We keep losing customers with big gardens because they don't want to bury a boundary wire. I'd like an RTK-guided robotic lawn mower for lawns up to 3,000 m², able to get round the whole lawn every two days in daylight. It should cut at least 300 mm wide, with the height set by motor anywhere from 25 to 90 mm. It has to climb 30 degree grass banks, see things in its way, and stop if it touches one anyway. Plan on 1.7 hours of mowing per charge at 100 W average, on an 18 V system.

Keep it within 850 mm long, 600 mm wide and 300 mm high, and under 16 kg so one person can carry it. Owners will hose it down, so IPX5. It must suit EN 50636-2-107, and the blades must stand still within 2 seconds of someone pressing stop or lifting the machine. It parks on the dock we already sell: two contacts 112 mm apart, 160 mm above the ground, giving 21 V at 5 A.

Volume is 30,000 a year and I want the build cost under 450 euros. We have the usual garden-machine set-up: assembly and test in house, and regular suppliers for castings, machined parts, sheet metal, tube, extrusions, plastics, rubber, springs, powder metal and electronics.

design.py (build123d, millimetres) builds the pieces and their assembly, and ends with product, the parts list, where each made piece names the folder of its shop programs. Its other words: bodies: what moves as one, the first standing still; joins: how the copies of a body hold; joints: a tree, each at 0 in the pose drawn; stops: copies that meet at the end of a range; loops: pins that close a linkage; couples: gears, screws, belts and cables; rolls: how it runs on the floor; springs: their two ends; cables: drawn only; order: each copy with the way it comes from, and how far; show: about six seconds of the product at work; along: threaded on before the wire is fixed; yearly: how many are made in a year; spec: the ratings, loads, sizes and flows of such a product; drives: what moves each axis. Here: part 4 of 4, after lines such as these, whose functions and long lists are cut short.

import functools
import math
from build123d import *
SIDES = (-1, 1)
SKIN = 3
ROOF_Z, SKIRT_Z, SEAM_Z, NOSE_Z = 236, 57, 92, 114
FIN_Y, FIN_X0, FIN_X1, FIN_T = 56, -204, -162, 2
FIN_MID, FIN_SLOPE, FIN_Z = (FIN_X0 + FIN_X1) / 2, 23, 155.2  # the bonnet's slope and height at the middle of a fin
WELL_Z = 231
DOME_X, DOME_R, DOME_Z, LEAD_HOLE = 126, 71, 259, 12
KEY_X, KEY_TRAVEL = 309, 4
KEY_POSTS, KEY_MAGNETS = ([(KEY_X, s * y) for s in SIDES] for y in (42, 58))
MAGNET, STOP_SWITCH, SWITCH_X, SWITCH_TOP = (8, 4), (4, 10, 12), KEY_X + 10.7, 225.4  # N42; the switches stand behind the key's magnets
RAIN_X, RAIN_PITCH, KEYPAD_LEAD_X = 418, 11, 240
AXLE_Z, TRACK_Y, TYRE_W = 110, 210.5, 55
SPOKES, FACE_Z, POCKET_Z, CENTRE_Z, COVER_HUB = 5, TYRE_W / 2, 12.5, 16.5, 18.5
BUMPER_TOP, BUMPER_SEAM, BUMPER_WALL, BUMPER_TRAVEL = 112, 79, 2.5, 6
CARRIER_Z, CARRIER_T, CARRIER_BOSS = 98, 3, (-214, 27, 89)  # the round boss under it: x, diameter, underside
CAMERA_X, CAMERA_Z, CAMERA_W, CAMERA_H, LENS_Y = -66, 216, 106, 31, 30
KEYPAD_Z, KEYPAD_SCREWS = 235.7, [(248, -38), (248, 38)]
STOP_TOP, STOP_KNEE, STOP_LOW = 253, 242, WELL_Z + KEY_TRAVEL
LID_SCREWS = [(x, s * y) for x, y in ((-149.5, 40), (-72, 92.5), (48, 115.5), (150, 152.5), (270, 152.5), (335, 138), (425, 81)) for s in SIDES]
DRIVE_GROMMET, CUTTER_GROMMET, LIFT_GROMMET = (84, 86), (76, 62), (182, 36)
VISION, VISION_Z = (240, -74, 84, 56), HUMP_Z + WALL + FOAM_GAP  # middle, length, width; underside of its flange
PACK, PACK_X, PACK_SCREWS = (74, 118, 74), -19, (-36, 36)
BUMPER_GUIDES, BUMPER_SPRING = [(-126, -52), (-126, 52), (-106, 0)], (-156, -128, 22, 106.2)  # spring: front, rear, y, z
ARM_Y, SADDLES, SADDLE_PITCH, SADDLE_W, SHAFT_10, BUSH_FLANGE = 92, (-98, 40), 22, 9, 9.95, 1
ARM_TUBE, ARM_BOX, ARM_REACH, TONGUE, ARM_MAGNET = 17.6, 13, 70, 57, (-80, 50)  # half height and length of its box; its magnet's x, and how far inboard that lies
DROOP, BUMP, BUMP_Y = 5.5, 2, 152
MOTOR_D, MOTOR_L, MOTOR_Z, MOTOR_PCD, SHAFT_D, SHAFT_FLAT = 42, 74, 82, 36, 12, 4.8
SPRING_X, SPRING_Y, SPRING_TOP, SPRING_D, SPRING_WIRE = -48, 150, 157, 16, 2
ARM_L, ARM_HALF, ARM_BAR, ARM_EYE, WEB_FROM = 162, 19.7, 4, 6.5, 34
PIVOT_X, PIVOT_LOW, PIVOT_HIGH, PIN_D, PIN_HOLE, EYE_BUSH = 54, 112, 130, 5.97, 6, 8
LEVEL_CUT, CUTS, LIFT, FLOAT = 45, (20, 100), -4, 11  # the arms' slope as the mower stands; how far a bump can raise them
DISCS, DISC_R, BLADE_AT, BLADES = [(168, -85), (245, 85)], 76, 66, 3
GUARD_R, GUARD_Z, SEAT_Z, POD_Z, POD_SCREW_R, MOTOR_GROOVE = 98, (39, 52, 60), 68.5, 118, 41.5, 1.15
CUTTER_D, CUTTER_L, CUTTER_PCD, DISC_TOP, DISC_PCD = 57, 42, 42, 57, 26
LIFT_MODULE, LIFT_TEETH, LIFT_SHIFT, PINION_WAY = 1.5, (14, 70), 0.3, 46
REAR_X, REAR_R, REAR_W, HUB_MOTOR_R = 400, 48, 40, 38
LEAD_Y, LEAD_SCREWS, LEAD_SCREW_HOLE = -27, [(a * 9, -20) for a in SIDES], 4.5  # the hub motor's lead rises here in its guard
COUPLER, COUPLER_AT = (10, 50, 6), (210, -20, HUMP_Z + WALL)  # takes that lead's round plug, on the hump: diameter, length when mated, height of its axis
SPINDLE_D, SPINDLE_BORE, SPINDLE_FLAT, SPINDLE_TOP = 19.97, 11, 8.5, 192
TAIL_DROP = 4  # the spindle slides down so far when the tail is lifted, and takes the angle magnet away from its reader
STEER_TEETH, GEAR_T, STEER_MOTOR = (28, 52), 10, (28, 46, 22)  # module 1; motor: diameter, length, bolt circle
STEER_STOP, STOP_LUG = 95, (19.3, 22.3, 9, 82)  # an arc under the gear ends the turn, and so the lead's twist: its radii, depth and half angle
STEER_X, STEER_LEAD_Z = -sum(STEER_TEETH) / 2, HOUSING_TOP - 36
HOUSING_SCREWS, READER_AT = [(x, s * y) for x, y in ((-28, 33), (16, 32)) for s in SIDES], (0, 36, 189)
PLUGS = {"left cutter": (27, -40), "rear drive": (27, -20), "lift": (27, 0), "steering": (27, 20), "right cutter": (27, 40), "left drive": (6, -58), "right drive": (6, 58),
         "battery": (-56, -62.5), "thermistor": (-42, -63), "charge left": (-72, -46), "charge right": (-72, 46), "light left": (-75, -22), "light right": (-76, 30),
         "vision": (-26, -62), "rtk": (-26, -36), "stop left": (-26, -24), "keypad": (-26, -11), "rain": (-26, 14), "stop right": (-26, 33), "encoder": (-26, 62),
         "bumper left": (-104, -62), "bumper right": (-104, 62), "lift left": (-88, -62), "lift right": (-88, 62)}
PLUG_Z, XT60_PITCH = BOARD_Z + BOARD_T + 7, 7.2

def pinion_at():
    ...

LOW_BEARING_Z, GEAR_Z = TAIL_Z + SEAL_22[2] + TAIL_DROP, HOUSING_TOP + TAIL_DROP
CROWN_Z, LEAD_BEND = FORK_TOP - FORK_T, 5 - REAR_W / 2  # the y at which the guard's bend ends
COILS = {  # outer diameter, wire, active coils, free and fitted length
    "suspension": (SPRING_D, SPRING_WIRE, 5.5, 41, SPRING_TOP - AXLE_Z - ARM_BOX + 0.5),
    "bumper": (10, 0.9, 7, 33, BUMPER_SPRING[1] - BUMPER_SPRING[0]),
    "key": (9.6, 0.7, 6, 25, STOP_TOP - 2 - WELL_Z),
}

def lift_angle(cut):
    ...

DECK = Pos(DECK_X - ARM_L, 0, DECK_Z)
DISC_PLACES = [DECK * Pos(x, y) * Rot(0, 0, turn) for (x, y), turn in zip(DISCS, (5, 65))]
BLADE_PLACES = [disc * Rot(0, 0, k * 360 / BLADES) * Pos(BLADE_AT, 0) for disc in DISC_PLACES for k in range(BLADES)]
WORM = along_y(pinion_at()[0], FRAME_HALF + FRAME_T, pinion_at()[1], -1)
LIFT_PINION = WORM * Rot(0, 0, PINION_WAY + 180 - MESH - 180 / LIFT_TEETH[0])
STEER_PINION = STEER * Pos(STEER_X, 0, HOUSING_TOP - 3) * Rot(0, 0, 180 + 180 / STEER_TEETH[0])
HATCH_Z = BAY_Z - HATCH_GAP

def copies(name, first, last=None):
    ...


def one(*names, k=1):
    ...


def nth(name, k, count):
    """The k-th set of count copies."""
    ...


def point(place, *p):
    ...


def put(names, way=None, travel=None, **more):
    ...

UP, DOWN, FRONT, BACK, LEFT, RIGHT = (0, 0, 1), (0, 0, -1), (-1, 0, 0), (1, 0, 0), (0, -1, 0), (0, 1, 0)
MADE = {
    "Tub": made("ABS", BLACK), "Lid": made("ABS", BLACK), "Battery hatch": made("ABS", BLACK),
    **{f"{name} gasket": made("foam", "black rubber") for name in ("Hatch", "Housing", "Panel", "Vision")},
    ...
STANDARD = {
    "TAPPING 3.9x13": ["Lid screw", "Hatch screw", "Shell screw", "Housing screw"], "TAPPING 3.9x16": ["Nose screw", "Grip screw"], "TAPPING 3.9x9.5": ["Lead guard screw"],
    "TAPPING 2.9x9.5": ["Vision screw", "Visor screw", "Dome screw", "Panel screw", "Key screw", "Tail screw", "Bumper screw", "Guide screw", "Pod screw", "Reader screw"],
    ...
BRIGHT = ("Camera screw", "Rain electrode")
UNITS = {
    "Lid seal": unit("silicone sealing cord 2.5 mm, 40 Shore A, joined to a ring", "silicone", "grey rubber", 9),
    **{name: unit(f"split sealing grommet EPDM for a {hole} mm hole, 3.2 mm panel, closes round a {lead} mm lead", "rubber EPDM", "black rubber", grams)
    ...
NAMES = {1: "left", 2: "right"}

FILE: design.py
bodies = {
    "chassis": ["Tub-1"],
    "bumper": [*one("Bumper carrier", "Bumper middle", "Bumper corner right", "Bumper corner left"), *copies("Bumper screw", 6), *copies("Magnet", 3, 4)],
    "stop key": ["Stop key-1", *copies("Magnet", 2), *copies("Key washer", 2), *copies("Key screw", 2)],
    "lift sector": ["Lift sector-1"], "lift pinion": one("Lift shaft", "Lift pinion", "Pinion screw"),
    "upper arm": ["Lift arm-1", *nth("Eye bush", 1, 4)], "lower arm": ["Lift arm-2", *nth("Eye bush", 2, 4)],
    "deck": [*one("Deck guard", "Deck carrier"), *copies("Deck pin", 2), *copies("Deck clip", 4), *copies("Pod seal", 2), *copies("Pod screw", 6), *copies("Cutter motor", 2), *copies("Cutter screw", 6), *copies("Motor seal", 2), *copies("Grommet", 6, 7)],
    # The spindle is a sliding fit in its bearings' inner rings, which turn with it
    "fork": [*one("Fork", "Spindle", "Spindle plug", "Spindle circlip", "Steering gear", "Angle magnet", "Hub motor axle", "Lead guard"), *copies("Lead guard screw", 2), *copies("Axle nut", 2)],
    "steering pinion": [*one("Steering shaft", "Steering pinion"), "Pinion screw-2"], "rear wheel": one("Hub motor shell", "Rear tyre"),
    **{f"blade {k}": [f"Blade-{k}"] for k in range(1, 7)},
}
joins = [[f"{a}-1", f"{b}-1", how] for a, b, how in (
    ("Light strip right", "Shell", "glue"), ("Light strip left", "Shell", "glue"), ("Light bar right", "Light strip right", "glue"), ("Light bar left", "Light strip left", "glue"),
    ("Nose insert right", "Shell", "glue"), ("Nose insert left", "Shell", "glue"), ("RTK receiver", "Shell", "glue"), ("Panel film", "Panel", "glue"), ("Vent", "Lid", "snap"),
    ("Angle magnet", "Steering gear", "glue"), ("Spindle", "Fork", "weld"), ("Rear tyre", "Hub motor shell", "glue"),
    ("Rain sensor", "Shell", "glue"), ("Lead coupler", "Tub", "glue"), ("Spindle plug", "Spindle", "press"), ("Spindle seal", "Steering housing", "press"))]
joins += [[hall, "Tub-1", "glue"] for hall in copies("Hall sensor", 4)] + [[nut, "Lift frame-1", "press"] for nut in copies("Frame nut", 4)]
joins += [[bush, f"Lift arm-{k}", "press"] for k in (1, 2) for bush in nth("Eye bush", k, 4)]
joins += [[grommet, wall, "snap"] for wall, grommets in (("Tub-1", copies("Grommet", 5)), ("Shell-1", ["Small grommet-1"]), ("Lid-1", copies("Small grommet", 2, 9)), ("Deck carrier-1", copies("Grommet", 6, 7))) for grommet in grommets]
joins += [[f"Blade insert-{k}", f"Cutting disc-{(k + 2) // 3}", "press"] for k in range(1, 7)]  # knurled, and melted in
joints = [
    {"name": "bumper", "type": "slide", "on": "chassis", "moves": "bumper", "at": [-126, 0, CARRIER_Z], "axis": BACK, "range": [0, BUMPER_TRAVEL]},  # hit on a corner, it swings 3 degrees instead
    {"name": "stop key", "type": "slide", "on": "chassis", "moves": "stop key", "at": [KEY_X, 0, WELL_Z], "axis": DOWN, "range": [0, KEY_TRAVEL]},
    {"name": "lift", "type": "hinge", "on": "chassis", "moves": "lift sector", "at": [PIVOT_X, 0, PIVOT_HIGH], "axis": LEFT, "range": [lift_angle(cut) - LIFT for cut in CUTS], "after": {"float": 0}},
    {"name": "lift pinion", "type": "hinge", "on": "chassis", "moves": "lift pinion", "at": point(WORM), "axis": LEFT},
    {"name": "float", "type": "hinge", "on": "lift sector", "moves": "upper arm", "at": [PIVOT_X, 0, PIVOT_HIGH], "axis": LEFT, "range": [0, FLOAT]},
    {"name": "lower arm", "type": "hinge", "on": "chassis", "moves": "lower arm", "at": [PIVOT_X, 0, PIVOT_LOW], "axis": LEFT},
    {"name": "deck", "type": "hinge", "on": "upper arm", "moves": "deck", "at": point(DECK, PIVOT_X + ARM_L, 0, PIVOT_HIGH), "axis": LEFT},
    {"name": "steering", "type": "turn-slide", "on": "chassis", "moves": "fork", "at": [REAR_X, 0, LOW_BEARING_Z], "axis": UP, "range": {"turn": [-90, 90], "slide": [-TAIL_DROP, 0]}, "lifted": True},
    {"name": "steering pinion", "type": "hinge", "on": "chassis", "moves": "steering pinion", "at": point(STEER_PINION), "axis": UP},
    {"name": "rear wheel", "type": "hinge", "on": "fork", "moves": "rear wheel", "at": [REAR_X, 0, REAR_R], "axis": LEFT},
]
drives = [
    {"joint": "lift", "by": one("Lift motor", "Lift shaft"), "rated": 7, "peak": 10, "speed": 2.4, "brake": True},
    {"joint": "steering.turn", "by": one("Steering motor", "Steering shaft"), "rated": 2.7, "peak": 3.8, "speed": 90},
    {"joint": "rear wheel", "by": one("Hub motor axle", "Hub motor shell"), "rated": 2.4, "peak": 3.8, "speed": 570},
]
stops = [{"joint": "bumper", "at": at, "between": one("Bumper carrier", name)} for at, name in ((0, "Tub"), (BUMPER_TRAVEL, "Bumper buffer"))]
stops += [{"joint": "steering.slide", "at": at, "between": [f"{name}-1", f"Steering bearing inner-{k}"]} for at, name, k in ((0, "Spindle", 1), (-TAIL_DROP, "Steering gear", 2))]
stops += [{"joint": "steering.turn", "at": s * STEER_STOP, "between": one("Steering gear", "Steering housing")} for s in SIDES]
stops += [{"joint": "stop key", "at": at, "between": one(name, "Shell")} for at, name in ((0, "Key washer"), (KEY_TRAVEL, "Stop key"))]
stops += [{"joint": "float", "at": at, "between": [arm, "Lift sector-1"]} for at, arm in zip((0, FLOAT), copies("Lift arm", 2))]
springs = []
for k, s in enumerate(SIDES, 1):
    side = NAMES[k]
    bodies[f"{side} arm"] = [*one("Swing arm", "Arm magnet", "Drive motor", "Wheel bearing outer", "Wheel seal", "Arm bush", k=k), *one("Arm bush", "Wheel bearing outer", k=k + 2), *nth("Drive screw", k, 4)]
    bodies[f"{side} wheel"] = [*one("Drive shaft", "Wheel bearing inner", "Wheel hub", "Hub washer", "Hub screw", "Rim", "Tyre", "Wheel cover", k=k), f"Wheel bearing inner-{k + 2}", *nth("Wheel screw", k, SPOKES)]
    bodies[f"{side} disc"] = [*one("Cutter shaft", "Disc hub", "Disc hub washer", "Disc hub screw", "Cutting disc", k=k), *(c for name in ("Disc screw", "Blade insert", "Blade screw") for c in nth(name, k, 3))]
    # Bushes and seals are sold oversize and drawn as fitted; the first wheel bearing's inner ring is a light press fit
    joins += [[*one(a, b, k=k), how] for a, b, how in (("Arm magnet", "Swing arm", "glue"), ("Arm bush", "Swing arm", "press"), ("Wheel bearing outer", "Swing arm", "press"), ("Wheel seal", "Swing arm", "press"),
                                                      ("Wheel bearing inner", "Drive shaft", "press"), ("Tyre", "Rim", "glue"), ("Wheel cover", "Rim", "snap"), ("Fin holder", "Charging fin", "overmould"))]
    joins += [[f"{a}-{k + 2}", f"{b}-{k}", "press"] for a, b in (("Arm bush", "Swing arm"), ("Wheel bearing outer", "Swing arm"))]
    joins += [[f"Wheel bearing inner-{k + 2}", f"Drive shaft-{k}", "glue"]]  # a slip fit with retaining compound
    joins += [[f"{a}-{k}", f"{b}-1", "glue"] for a, b in (("Fin holder", "Shell"), ("Magnet", "Stop key"), ("Stop switch", "Lid"), ("Bump stop", "Tub"), ("Bumper buffer", "Tub"))]
    joins += [[f"Magnet-{k + 2}", "Bumper carrier-1", "glue"], [f"Steering bearing outer-{k}", "Steering housing-1", "press"], *([cap, f"Swing shaft-{k}", "clamp"] for cap in nth("Saddle cap", k, 2))]
    # A wheel rises on a bump, and drops when the mower is picked up
    joints += [{"name": f"{side} suspension", "type": "hinge", "on": "chassis", "moves": f"{side} arm", "at": [sum(SADDLES) / 2, s * ARM_Y, AXLE_Z], "axis": (s, 0, 0), "range": [-DROOP, BUMP], "lifted": True},
               {"name": f"{side} wheel", "type": "hinge", "on": f"{side} arm", "moves": f"{side} wheel", "at": [0, s * (ARM_Y + MOTOR_Z), AXLE_Z], "axis": LEFT},
               {"name": f"{side} disc", "type": "hinge", "on": "deck", "moves": f"{side} disc", "at": point(DISC_PLACES[k - 1], 0, 0, SEAT_Z), "axis": UP}]
    drives += [{"joint": f"{side} wheel", "by": one("Drive motor", "Drive shaft", k=k), "rated": 5, "peak": 8, "speed": 240},
               {"joint": f"{side} disc", "by": one("Cutter motor", "Cutter shaft", k=k), "rated": 0.2, "peak": 0.35, "speed": 16800}]
    stops += [{"joint": f"{side} suspension", "at": at, "between": [f"Swing arm-{k}", other]} for at, other in ((-DROOP, "Tub-1"), (BUMP, f"Bump stop-{k}"))]
    springs += [{"copy": f"Suspension spring-{k}", "from": [f"{side} arm", [SPRING_X, s * SPRING_Y, SPRING_TOP - COILS["suspension"][-1]]], "to": ["chassis", [SPRING_X, s * SPRING_Y, SPRING_TOP]]},
                {"copy": f"Bumper spring-{k}", "from": ["bumper", [BUMPER_SPRING[0], s * BUMPER_SPRING[2], BUMPER_SPRING[3]]], "to": ["chassis", [BUMPER_SPRING[1], s * BUMPER_SPRING[2], BUMPER_SPRING[3]]]},
                {"copy": f"Key spring-{k}", "from": ["chassis", [*KEY_POSTS[k - 1], WELL_Z]], "to": ["stop key", [*KEY_POSTS[k - 1], STOP_TOP - 2]]}]
joints += [{"name": f"blade {k}", "type": "hinge", "on": f"{NAMES[(k + 2) // 3]} disc", "moves": f"blade {k}", "at": point(place, 0, 0, LEVEL_CUT), "axis": UP, "slack": True} for k, place in enumerate(BLADE_PLACES, 1)]

def cable(d, *route, finish="black rubber"):
    """Points (x, y, z) on the chassis, or (body, point); a point may end with the way that the cable runs there."""
    spots = [(p[0], p[1]) if isinstance(p[0], str) else ("chassis", p) for p in route]
    through = []
    for k, (body, p) in enumerate(spots):
        way = Vector(p[3]) if len(p) > 3 else (Vector(spots[min(k + 1, len(spots) - 1)][1][:3]) - Vector(p[:3])).normalized() + (Vector(p[:3]) - Vector(spots[max(k - 1, 0)][1][:3])).normalized() if 0 < k < len(spots) - 1 else None
        way = way or Vector(spots[k + 1 if k == 0 else k][1][:3]) - Vector(spots[k if k == 0 else k - 1][1][:3])
        through.append([body, list(p[:3]), list(way.normalized())])
    return {"d": d, "finish": finish, "through": through}


def plug(name):
    return (*PLUGS[name], PLUG_Z, DOWN)


def off_hump(name, y=None):
    """From the top of the tub's hump down to a plug."""
    x, plug_y = PLUGS[name]
    y = plug_y if y is None else y
    return [(46, y, 202, FRONT), (x, y, 183, DOWN), plug(name)] if x > 0 else [(46, y, 202, FRONT), (24, y, 190), (4, y, 172), (x + 14, plug_y, 165, FRONT), plug(name)]


def at_coupler(end):
    """Its front (-1) or rear (1) end."""
    (_, length, axis), (x, y, z) = COUPLER, COUPLER_AT
    return (x + end * length / 2, y, z + axis, FRONT)


def on_deck(x, y, z, *way):
    return ("deck", (*point(DECK, x, y, z), *way))


def pack_lead(d, aside, end, finish):
    """From the pack's socket up to the board, round a loop that lets the pack come out. aside: from the middle lead, toward the outside of the bends."""
    x0, x1, z = -46 - aside, -6 + aside, HATCH_Z + PACK[2] + 4
    return cable(d, (x0, -10, z, RIGHT), (x0, 30, z, RIGHT), (-26, 50 + aside, z, BACK), (x1, 30, z, LEFT), (x1, -56, z, LEFT), (x1, -74.4, 144, UP), (x1, -74.4, 147, UP),
                 ((x1 + end[0]) / 2, -68, 170 + aside, (-1, 0.3, 0)), (*end, PLUG_Z, DOWN), finish=finish)


# Each lead from the shell has a sealed plug and 150 mm of spare length above the lid, so that the shell comes off
# Inside the tub the leads are tied into a loom, with a tie behind each grommet as strain relief
cables = [
    *(pack_lead(3.5, aside, (PLUGS["battery"][0] + s * XT60_PITCH / 2, PLUGS["battery"][1]), f"{colour} rubber") for s, aside, colour in ((-1, 4, "red"), (1, 0, "black"))),  # 14 AWG, in silicone
    pack_lead(2.5, -4.5, PLUGS["thermistor"], "black rubber"),
    cable(4, *(("fork", (REAR_X, *p)) for p in ((LEAD_Y, REAR_R + 7, UP), (LEAD_Y, CROWN_Z - 15.5, UP), (LEAD_Y + 12, CROWN_Z - 3.5, RIGHT), (-10.5, CROWN_Z - 3.5, RIGHT), (1.5, CROWN_Z + 8.5, UP), (0, SPINDLE_TOP - 9, UP), (0, SPINDLE_TOP + 2, UP))),
          (385, -2, 208, FRONT), (290, -22, 202, FRONT), at_coupler(1)),
    cable(4, at_coupler(-1), *off_hump("rear drive")),
    cable(3.5, (REAR_X + STEER_X, -13.5, STEER_LEAD_Z, LEFT), (REAR_X + STEER_X, -22, STEER_LEAD_Z, LEFT), (355, -36, 152, UP), (343, -24, 195), (300, 22, 202, FRONT), *off_hump("steering")),
    cable(2.5, (REAR_X - 6, 24, READER_AT[2] + 1.5, FRONT), (360, 40, 197), (295, 70, 201, FRONT), (100, 74.5, 201.5, FRONT), (70, 74.5, 202, FRONT), *off_hump("encoder", 68)),
    cable(4, (165, 34.5, pinion_at()[1], BACK), (*LIFT_GROMMET, 190, UP), (*LIFT_GROMMET, 198, UP), (170, 30, 210, FRONT), (140, 0, 202, FRONT), *off_hump("lift")),
    cable(3, (CAMERA_X + 12, 0, CAMERA_Z - 16, DOWN), (-54, 0, 176, DOWN), (-40, -4, 163, BACK), (4, -40, 172), (24, -54, 190), (46, -54, 202, BACK), (100, -46, 203, BACK), (VISION[0] - VISION[2] / 2, -66, VISION_Z + 6, BACK)),
    cable(3.5, (VISION[0] - VISION[2] / 2, -80, VISION_Z + 6, FRONT), (100, -74.5, 202, FRONT), (70, -74.5, 202, FRONT), *off_hump("vision", -68)),
    cable(3, (DOME_X, 0, ROOF_Z, DOWN), (DOME_X, 0, 214.5, DOWN), (115, -7, 202, (-1, -0.7, 0)), (90, -33, 202, FRONT), *off_hump("rtk")),
    cable(3, (KEYPAD_LEAD_X, 0, KEYPAD_Z, DOWN), (KEYPAD_LEAD_X, 0, 214.5, DOWN), (227, -2, 202, FRONT), (140, -16, 203, FRONT), *off_hump("keypad", -16)),
    *(cable(1.4, (RAIN_X - 10.5, s * RAIN_PITCH / 2, ROOF_Z - SKIN - 0.8, FRONT), (391, s * 0.7, 231, FRONT), (378, s * 0.7, 220, DOWN), (378, s * 0.7, 214.5, DOWN), (366, 2 + s * 0.7, 203, FRONT),
            (280, 16 + s * 0.7, 203, FRONT), *off_hump("rain", 16 + s * 0.7)) for s in SIDES),  # two cores in one round 3 mm sheath
]
for k, s in enumerate(SIDES, 1):
    side, (x, y) = NAMES[k], DISCS[k - 1]
    inward, outward = (0, -s, 0), (0, s, 0)
    cables += [
        cable(4, (f"{side} arm", (4, s * (ARM_Y + MOTOR_Z - MOTOR_L), AXLE_Z - 14, inward)), (f"{side} arm", (17, s * 86.5, AXLE_Z - 14, BACK)), (41, s * 86.5, AXLE_Z - 14, BACK), (55, s * 82, 111, UP), (60, s * 75, 134),
              (DRIVE_GROMMET[0], s * DRIVE_GROMMET[1], 184, UP), (DRIVE_GROMMET[0], s * DRIVE_GROMMET[1], 197.2, UP), (71, s * 87, 209, FRONT), (52, s * 87, 200, (-1, -s * 0.2, -1)), (30, s * 72, 172), plug(f"{side} drive")),
        cable(2, (SWITCH_X, KEY_MAGNETS[k - 1][1], SWITCH_TOP - STOP_SWITCH[2], DOWN), (SWITCH_X - 8, s * 50, 203, (-1, -s, 0)), (290, s * 29, 201, FRONT), (200, s * 27 + 23 * (s > 0), 201, FRONT), (150, s * 27 + 23 * (s > 0), 201, FRONT),
              (100, s * 30, 201, FRONT), *off_hump(f"stop {side}"), finish="red rubber"),
        cable(4, on_deck(x, y, SEAT_Z + CUTTER_L, UP), on_deck(x, y, POD_Z + 2, UP), on_deck(x - 16, y - s * 6, POD_Z + 14.5, FRONT), ("upper arm", (118, s * 54, 128, FRONT)), (88, s * 62, 146), (76, s * 62, 180, UP),
              (76, s * 62, 197.2, UP), (66, s * 56, 208.4, (-1, -s * 0.6, 0)), (54, s * 50, 205.8, (-1, -s * 0.45, -0.35)), (42, s * 45, 201.3, (-1, -s * 0.35, -0.5)), *off_hump(f"{side} cutter")[1:]),
        cable(3, (FIN_MID + 4.5, s * FIN_Y, FIN_Z - 19, DOWN), (-168, s * 57, 125.5, BACK), (-158, s * 56, 137, UP), (-155, s * 56, 152), (-140, s * 56, 165.5), (-76, s * 56, 184.5), (-53, s * 56, 190, BACK), (-42, s * 56, 179, DOWN),
              (-42, s * 56, 175, DOWN), (-58, s * 50, 163, FRONT), plug(f"charge {side}"), finish="red rubber" if s < 0 else "black rubber"),
        cable(3, (-204.5, s * 88, 130.5, BACK), (-170, s * 74, 140), (-155, s * 40, 157.8), (-140, s * 34, 164.3), (-78, s * 34, 182), (-54, s * 34, 190, BACK), (-42, s * 34, 181, DOWN), (-42, s * 34, 175, DOWN),
              (-58, s * 28, 163, FRONT), plug(f"light {side}")),
        cable(2, (-116, s * 43, 123.2, outward), (-113, s * 66, 126), (-111, s * 74, 137, UP), (-110, s * 74, 147, UP), (-107, s * 68, 154, (0.5, -s, 0)), plug(f"bumper {side}")),
        cable(2, (ARM_MAGNET[0] - 3, s * 47, 123.2, outward), (-83, s * 66, 126), (-84, s * 74, 137, UP), (-84.5, s * 74, 147, UP), (-86.5, s * 68, 154, (-0.3, -s, 0)), plug(f"lift {side}")),
    ]


def arm_steps(k, s):
    """The shaft enters the first bearing while an anvil can reach its inner ring through the second one's seat."""
    out, inside = (0, s, 0), (0, -s, 0)
    return [put(f"Swing arm-{k}"), put(f"Arm magnet-{k}", UP, 15), put(f"Arm bush-{k}", FRONT, 15), put(f"Arm bush-{k + 2}", BACK, 15),
            put(one("Wheel bearing outer", "Wheel bearing inner", k=k), inside, 105), put(one("Drive motor", "Drive shaft", k=k), inside, 135), put(nth("Drive screw", k, 4), out, 40),
            put(one("Wheel bearing outer", "Wheel bearing inner", k=k + 2), out, 45), put(f"Wheel seal-{k}", out, 35), put(f"Swing shaft-{k}", FRONT, 155)]


def wheel_steps(k, s):
    out = (0, s, 0)
    return [put(f"Wheel hub-{k}", out, 70), put(f"Hub washer-{k}", out, 60), put(f"Hub screw-{k}", out, 60),
            {"group": f"{NAMES[k]} wheel", "steps": [put(f"Rim-{k}"), put(f"Tyre-{k}", (0, -s, 0), 70)]}, put(f"@{NAMES[k]} wheel", out, 90),
            put(nth("Wheel screw", k, SPOKES), out, 60), put(f"Wheel cover-{k}", out, 50)]


def disc_steps(k):
    return [put(f"Disc hub-{k}", DOWN, 40), put(f"Disc hub washer-{k}", DOWN, 30), put(f"Disc hub screw-{k}", DOWN, 40),
            {"group": f"{NAMES[k]} disc", "steps": [put(f"Cutting disc-{k}"), put(nth("Blade insert", k, 3), DOWN, 15), put(nth("Blade", k, 3), DOWN, 10), put(nth("Blade screw", k, 3), DOWN, 15)]},
            put(f"@{NAMES[k]} disc", DOWN, 35), put(nth("Disc screw", k, 3), DOWN, 35)]


# Each lead comes finished: its plug goes through the hole, and the split grommet closes round it
order = [
    put("Tub-1"), put(copies("Grommet", 5), UP, 20), put(copies("Hall sensor", 4), UP, 110), put(copies("Bump stop", 2), DOWN, 90), put(copies("Bumper buffer", 2), FRONT, 40), put(copies("Suspension spring", 2), DOWN, 90),
    *({"group": f"{NAMES[k]} drive", "steps": arm_steps(k, s)} for k, s in enumerate(SIDES, 1)),
    put("@left drive", DOWN, 90), put("@right drive", DOWN, 90), put(copies("Saddle cap", 4), DOWN, 50), put(copies("Saddle screw", 8), DOWN, 55),
    {"group": "steering", "steps": [
        put("Steering housing-1"), put(one("Steering motor", "Steering shaft"), DOWN, 80), put(copies("Steering motor screw", 2), UP, 25), put("Steering pinion-1", UP, 20),
        put("Pinion screw-2", point(Rot(0, 0, 180 / STEER_TEETH[0]), -1, 0, 0), 15),
        put(one("Steering bearing outer", "Steering bearing inner"), DOWN, 20), put(one("Steering bearing outer", "Steering bearing inner", k=2), UP, 25), put("Spindle seal-1", DOWN, 15), put("Housing gasket-1", DOWN, 10)]},
    put("@steering", UP, 100), put(copies("Housing screw", 4), DOWN, 60),
    {"group": "rear wheel", "steps": [put(one("Hub motor axle", "Hub motor shell")), put("Rear tyre-1", LEFT, 65)]},
    {"group": "fork", "steps": [put("Fork-1"), put("Spindle-1", UP, 10), put("Lead guard-1", DOWN, 80), put(copies("Lead guard screw", 2), UP, 20), put("@rear wheel", DOWN, 70), put("Axle nut-1", LEFT, 15), put("Axle nut-2", RIGHT, 15)]},
    put("@fork", DOWN, 120), {"group": "steering gear", "steps": [put("Steering gear-1"), put("Angle magnet-1", UP, 10)]}, put("@steering gear", UP, 40),
    put("Spindle circlip-1", in_place="opened"), put("Spindle plug-1", UP, 15), put("Angle reader-1", UP, 30), put("Reader screw-1", UP, 35),
    {"group": "deck", "steps": [put("Deck guard-1"), put(copies("Motor seal", 2), UP, 10), put([*copies("Cutter motor", 2), *copies("Cutter shaft", 2)], UP, 20), put(copies("Cutter screw", 6), DOWN, 45), put(copies("Pod seal", 2), UP, 50),
                                put("Deck carrier-1", UP, 60), put(copies("Pod screw", 6), UP, 80), put(copies("Grommet", 6, 7), UP, 25)]},
    *({"group": name, "steps": [put(f"Lift arm-{k}"), put(copies("Eye bush", 4 * k - 3, 4 * k - 2), LEFT, 10), put(copies("Eye bush", 4 * k - 1, 4 * k), RIGHT, 10)]} for k, name in enumerate(("upper arm", "lower arm"), 1)),
    {"group": "lift", "steps": [
        put("Lift frame-1"), put(copies("Frame nut", 4), DOWN, 95), put(one("Lift motor", "Lift shaft"), RIGHT, 25), put(copies("Lift motor screw", 4), path=[[0, -10, 0], [0, 0, -100]]), put("Lift pinion-1", path=[[0, -15, 0], [0, 0, -100]]),
        put("Pinion screw-1", list((LIFT_PINION * Pos(1, 0, 0)).position - LIFT_PINION.position), 45),
        put("Lift sector-1", path=[[0, -14, 0], [0, 0, -100]]), put("@upper arm", point(Rot(0, -LIFT, 0), 1, 0, 0), 110), put("Sector spacer-1", FRONT, 25), put("@lower arm", DOWN, 40), put(copies("Pivot pin", 2), LEFT, 65),
        put(copies("Pivot clip", 4), FRONT, 25), put("@deck", point(Rot(0, 20, 0), 1, 0, 0), 200), put(copies("Deck pin", 2), LEFT, 170), put(copies("Deck clip", 4), FRONT, 20)]},
    put("@lift", DOWN, 130), put(copies("Sealing washer", 3, 6), UP, 15), put(copies("Frame screw", 4), UP, 25),
    put("Main board-1", UP, 80), put(copies("Board screw", 6), UP, 80), put("Vision gasket-1", UP, 10), put("Vision computer-1", UP, 25), put(copies("Vision screw", 4), UP, 25), put("Lead coupler-1", UP, 25), put("Lid seal-1", UP, 80),
    {"group": "lid", "steps": [put("Lid-1"), put(copies("Small grommet", 2, 9), UP, 45), put("Vent-1", UP, 10), put(copies("Stop switch", 2), DOWN, 85)]},
    put("@lid", UP, 80), put(copies("Lid screw", len(LID_SCREWS)), UP, 90),
    {"group": "bumper", "steps": [put("Bumper carrier-1"), put(copies("Magnet", 3, 4), UP, 10), put(copies("Bumper spring", 2), UP, 25), put("Bumper middle-1", UP, 35),
                                  put(one("Bumper corner right", "Bumper corner left"), UP, 45), put(copies("Bumper screw", 6), DOWN, 30)]},
    put("@bumper", DOWN, 130), put(copies("Guide washer", 3), DOWN, 100), put(copies("Guide screw", 3), DOWN, 110),
    {"group": "visor", "steps": [put("Visor-1"), put("Camera-1", path=[[8, 0, 0], [0, 0, -50]]), put(copies("Camera screw", 3), FRONT, 45)]},
    {"group": "panel", "steps": [put("Panel-1"), put("Panel film-1", UP, 10), put("Keypad board-1", DOWN, 15), put(copies("Keypad screw", 2), DOWN, 15)]},
    *({"group": f"{side} fin", "steps": [put(f"Charging fin-{k}"), put(f"Fin holder-{k}", DOWN, 40)]} for k, side in NAMES.items()),  # moulded round the fin
    {"group": "key", "steps": [put("Stop key-1"), put(copies("Magnet", 2), DOWN, 10)]},
    {"group": "shell", "steps": [
        put("Shell-1"), put(one("Light strip right", "Light strip left"), FRONT, 110), put(one("Light bar right", "Light bar left"), path=[[12, 0, 0], [0, 0, -90]]),
        put(one("Nose insert right", "Nose insert left"), UP, 110), put("@left fin", UP, 120), put("@right fin", UP, 120),
        put("@visor", UP, 70), put(copies("Visor screw", 2), DOWN, 185), put("RTK receiver-1", UP, 20), put("Dome-1", UP, 25), put(copies("Dome screw", 3), DOWN, 190),
        put("Small grommet-1", UP, 15), put("Panel gasket-1", UP, 30), put("@panel", UP, 35), put(copies("Panel screw", 4), DOWN, 190), put(copies("Key spring", 2), UP, 35), put("@key", UP, 40), put(copies("Key washer", 2), DOWN, 190), put(copies("Key screw", 2), DOWN, 190),
        put("Rain sensor-1", UP, 30), put(copies("Rain electrode", 2), UP, 35), put(copies("Electrode tag", 2), DOWN, 190), put(copies("Electrode nut", 2), DOWN, 190),
        put("Grip recess-1", BACK, 60), put("Grip-1", BACK, 60), put(copies("Grip screw", 2), path=[[-20, 0, 0], [0, 0, -150]]), put("Tail guard-1", DOWN, 50), put(copies("Tail screw", 6), DOWN, 70)]},
    put("@shell", UP, 200), put([*copies("Shell screw", 4), *copies("Nose screw", 2)], DOWN, 230),
    *wheel_steps(1, -1), *wheel_steps(2, 1), *disc_steps(1), *disc_steps(2),
    {"group": "battery", "steps": [put("Battery hatch-1"), put("Hatch gasket-1", UP, 15), put("Battery-1", UP, 15), put(copies("Sealing washer", 2), DOWN, 10), put(copies("Battery screw", 2), DOWN, 20)]},
    put("@battery", DOWN, 130), put(copies("Hatch screw", 4), DOWN, 90),
]

product = {
    "name": "Sunseeker Elite X7 RTK robotic lawn mower",
    "yearly": 30000,
    "pieces": {**{name: {"folder": name.lower().replace(" ", "_"), **piece} for name, piece in MADE.items()},
               **{name: {"bought": size, **({"finish": "steel"} if name in BRIGHT else {})} for size, names in STANDARD.items() for name in names}, **UNITS},
    "bodies": bodies, "joins": joins, "joints": joints, "drives": drives, "stops": stops, "springs": springs,
    "loops": [{"between": ["lower arm", "deck"], "at": point(DECK, PIVOT_X + ARM_L, 0, PIVOT_LOW), "axis": LEFT}],
    "couples": [{"follows": "lift pinion", "drive": "lift", "ratio": -LIFT_TEETH[1] / LIFT_TEETH[0], "between": one("Lift pinion", "Lift sector")},
                {"follows": "steering pinion", "drive": "steering.turn", "ratio": -STEER_TEETH[1] / STEER_TEETH[0], "between": one("Steering pinion", "Steering gear")}],
    "rolls": {"along": FRONT, "wheels": [["left wheel", "Tyre-1"], ["right wheel", "Tyre-2"], ["rear wheel", "Rear tyre-1"]]},
    # Rails: 18 V from the battery through two 14 AWG leads, an XT60 plug, a 30 A fuse and a shunt, 25 A at the most. It is charged at 21 V 5 A from the two fins through a diode and a switch of the controller's;
    #   a bleed resistor keeps the fins dead off the dock.
    #   Motor rail, 18 V behind the 30 A stop relay: left, right and rear drive (2 A, limited at 3.2), left and right cutter (4 A, limited at 7), steering (0.45 A, limited at 0.8): a three-phase bridge each,
    #     phases and Hall sensors in one lead to the plug of that name (the rear drive's through the lead coupler); lift (0.15 A): an H bridge, with its counter and home switch in the same lead.
    #     Either stop switch drops the relay and sets the wheels' and the blades' brake line without the controller, which keeps them so until a start key is pressed.
    #     All braking is electrical: 47 ohms round the relay keep the bridges alive for it, and fill their capacitors before the relay closes. Three switches short each cutter's phases beside its bridge.
    #     A diode across the open relay returns to the pack what the motors generate when the mower is dragged or rolls.
    #   Switched rail, 18 V behind a 2 A fuse and the main switch, which the keypad's power key or the dock turns on: relay coil, light bars (0.35 A fuse, transistor), and the step-down converter.
    #   5 V 3 A from that converter: vision computer and through it the camera, RTK receiver, keypad, the motors' Hall sensors.
    #   3.3 V 0.3 A: controller, tilt sensor, rain electrodes, stop switches, angle reader, and the linear Hall sensors. These read 44 mT at the bumper (hit: under 33), and at a front arm 16 mT
    #     on the level, 34 on a 35 degree climb and 55 hanging (lifted: over 43); the angle reader's field halves as the tail is lifted. Under 5 mT is a lost magnet or lead, and stops the mower.
    "cables": cables,
    "order": order,
    "show": [{"move": {"lift": 20, "float": 0}, "seconds": 1}, {"move": {"lift": -3, "float": 0, "left disc": 720, "right disc": -720}, "seconds": 1},
             {"move": {"roll": 700, "left disc": 3600, "right disc": -3600}, "seconds": 2, "steady": True},
             {"move": {"steering.turn": 70, "left disc": 5040, "right disc": -5040}, "seconds": 1}, {"move": {"steering.turn": 0, "left disc": 6480, "right disc": -6480}, "seconds": 1}],
    "spec": {"size": [741, 513, 259], "grams": 14100, "volts": 18, "watts": 100, "run_hours": 1.7},
}
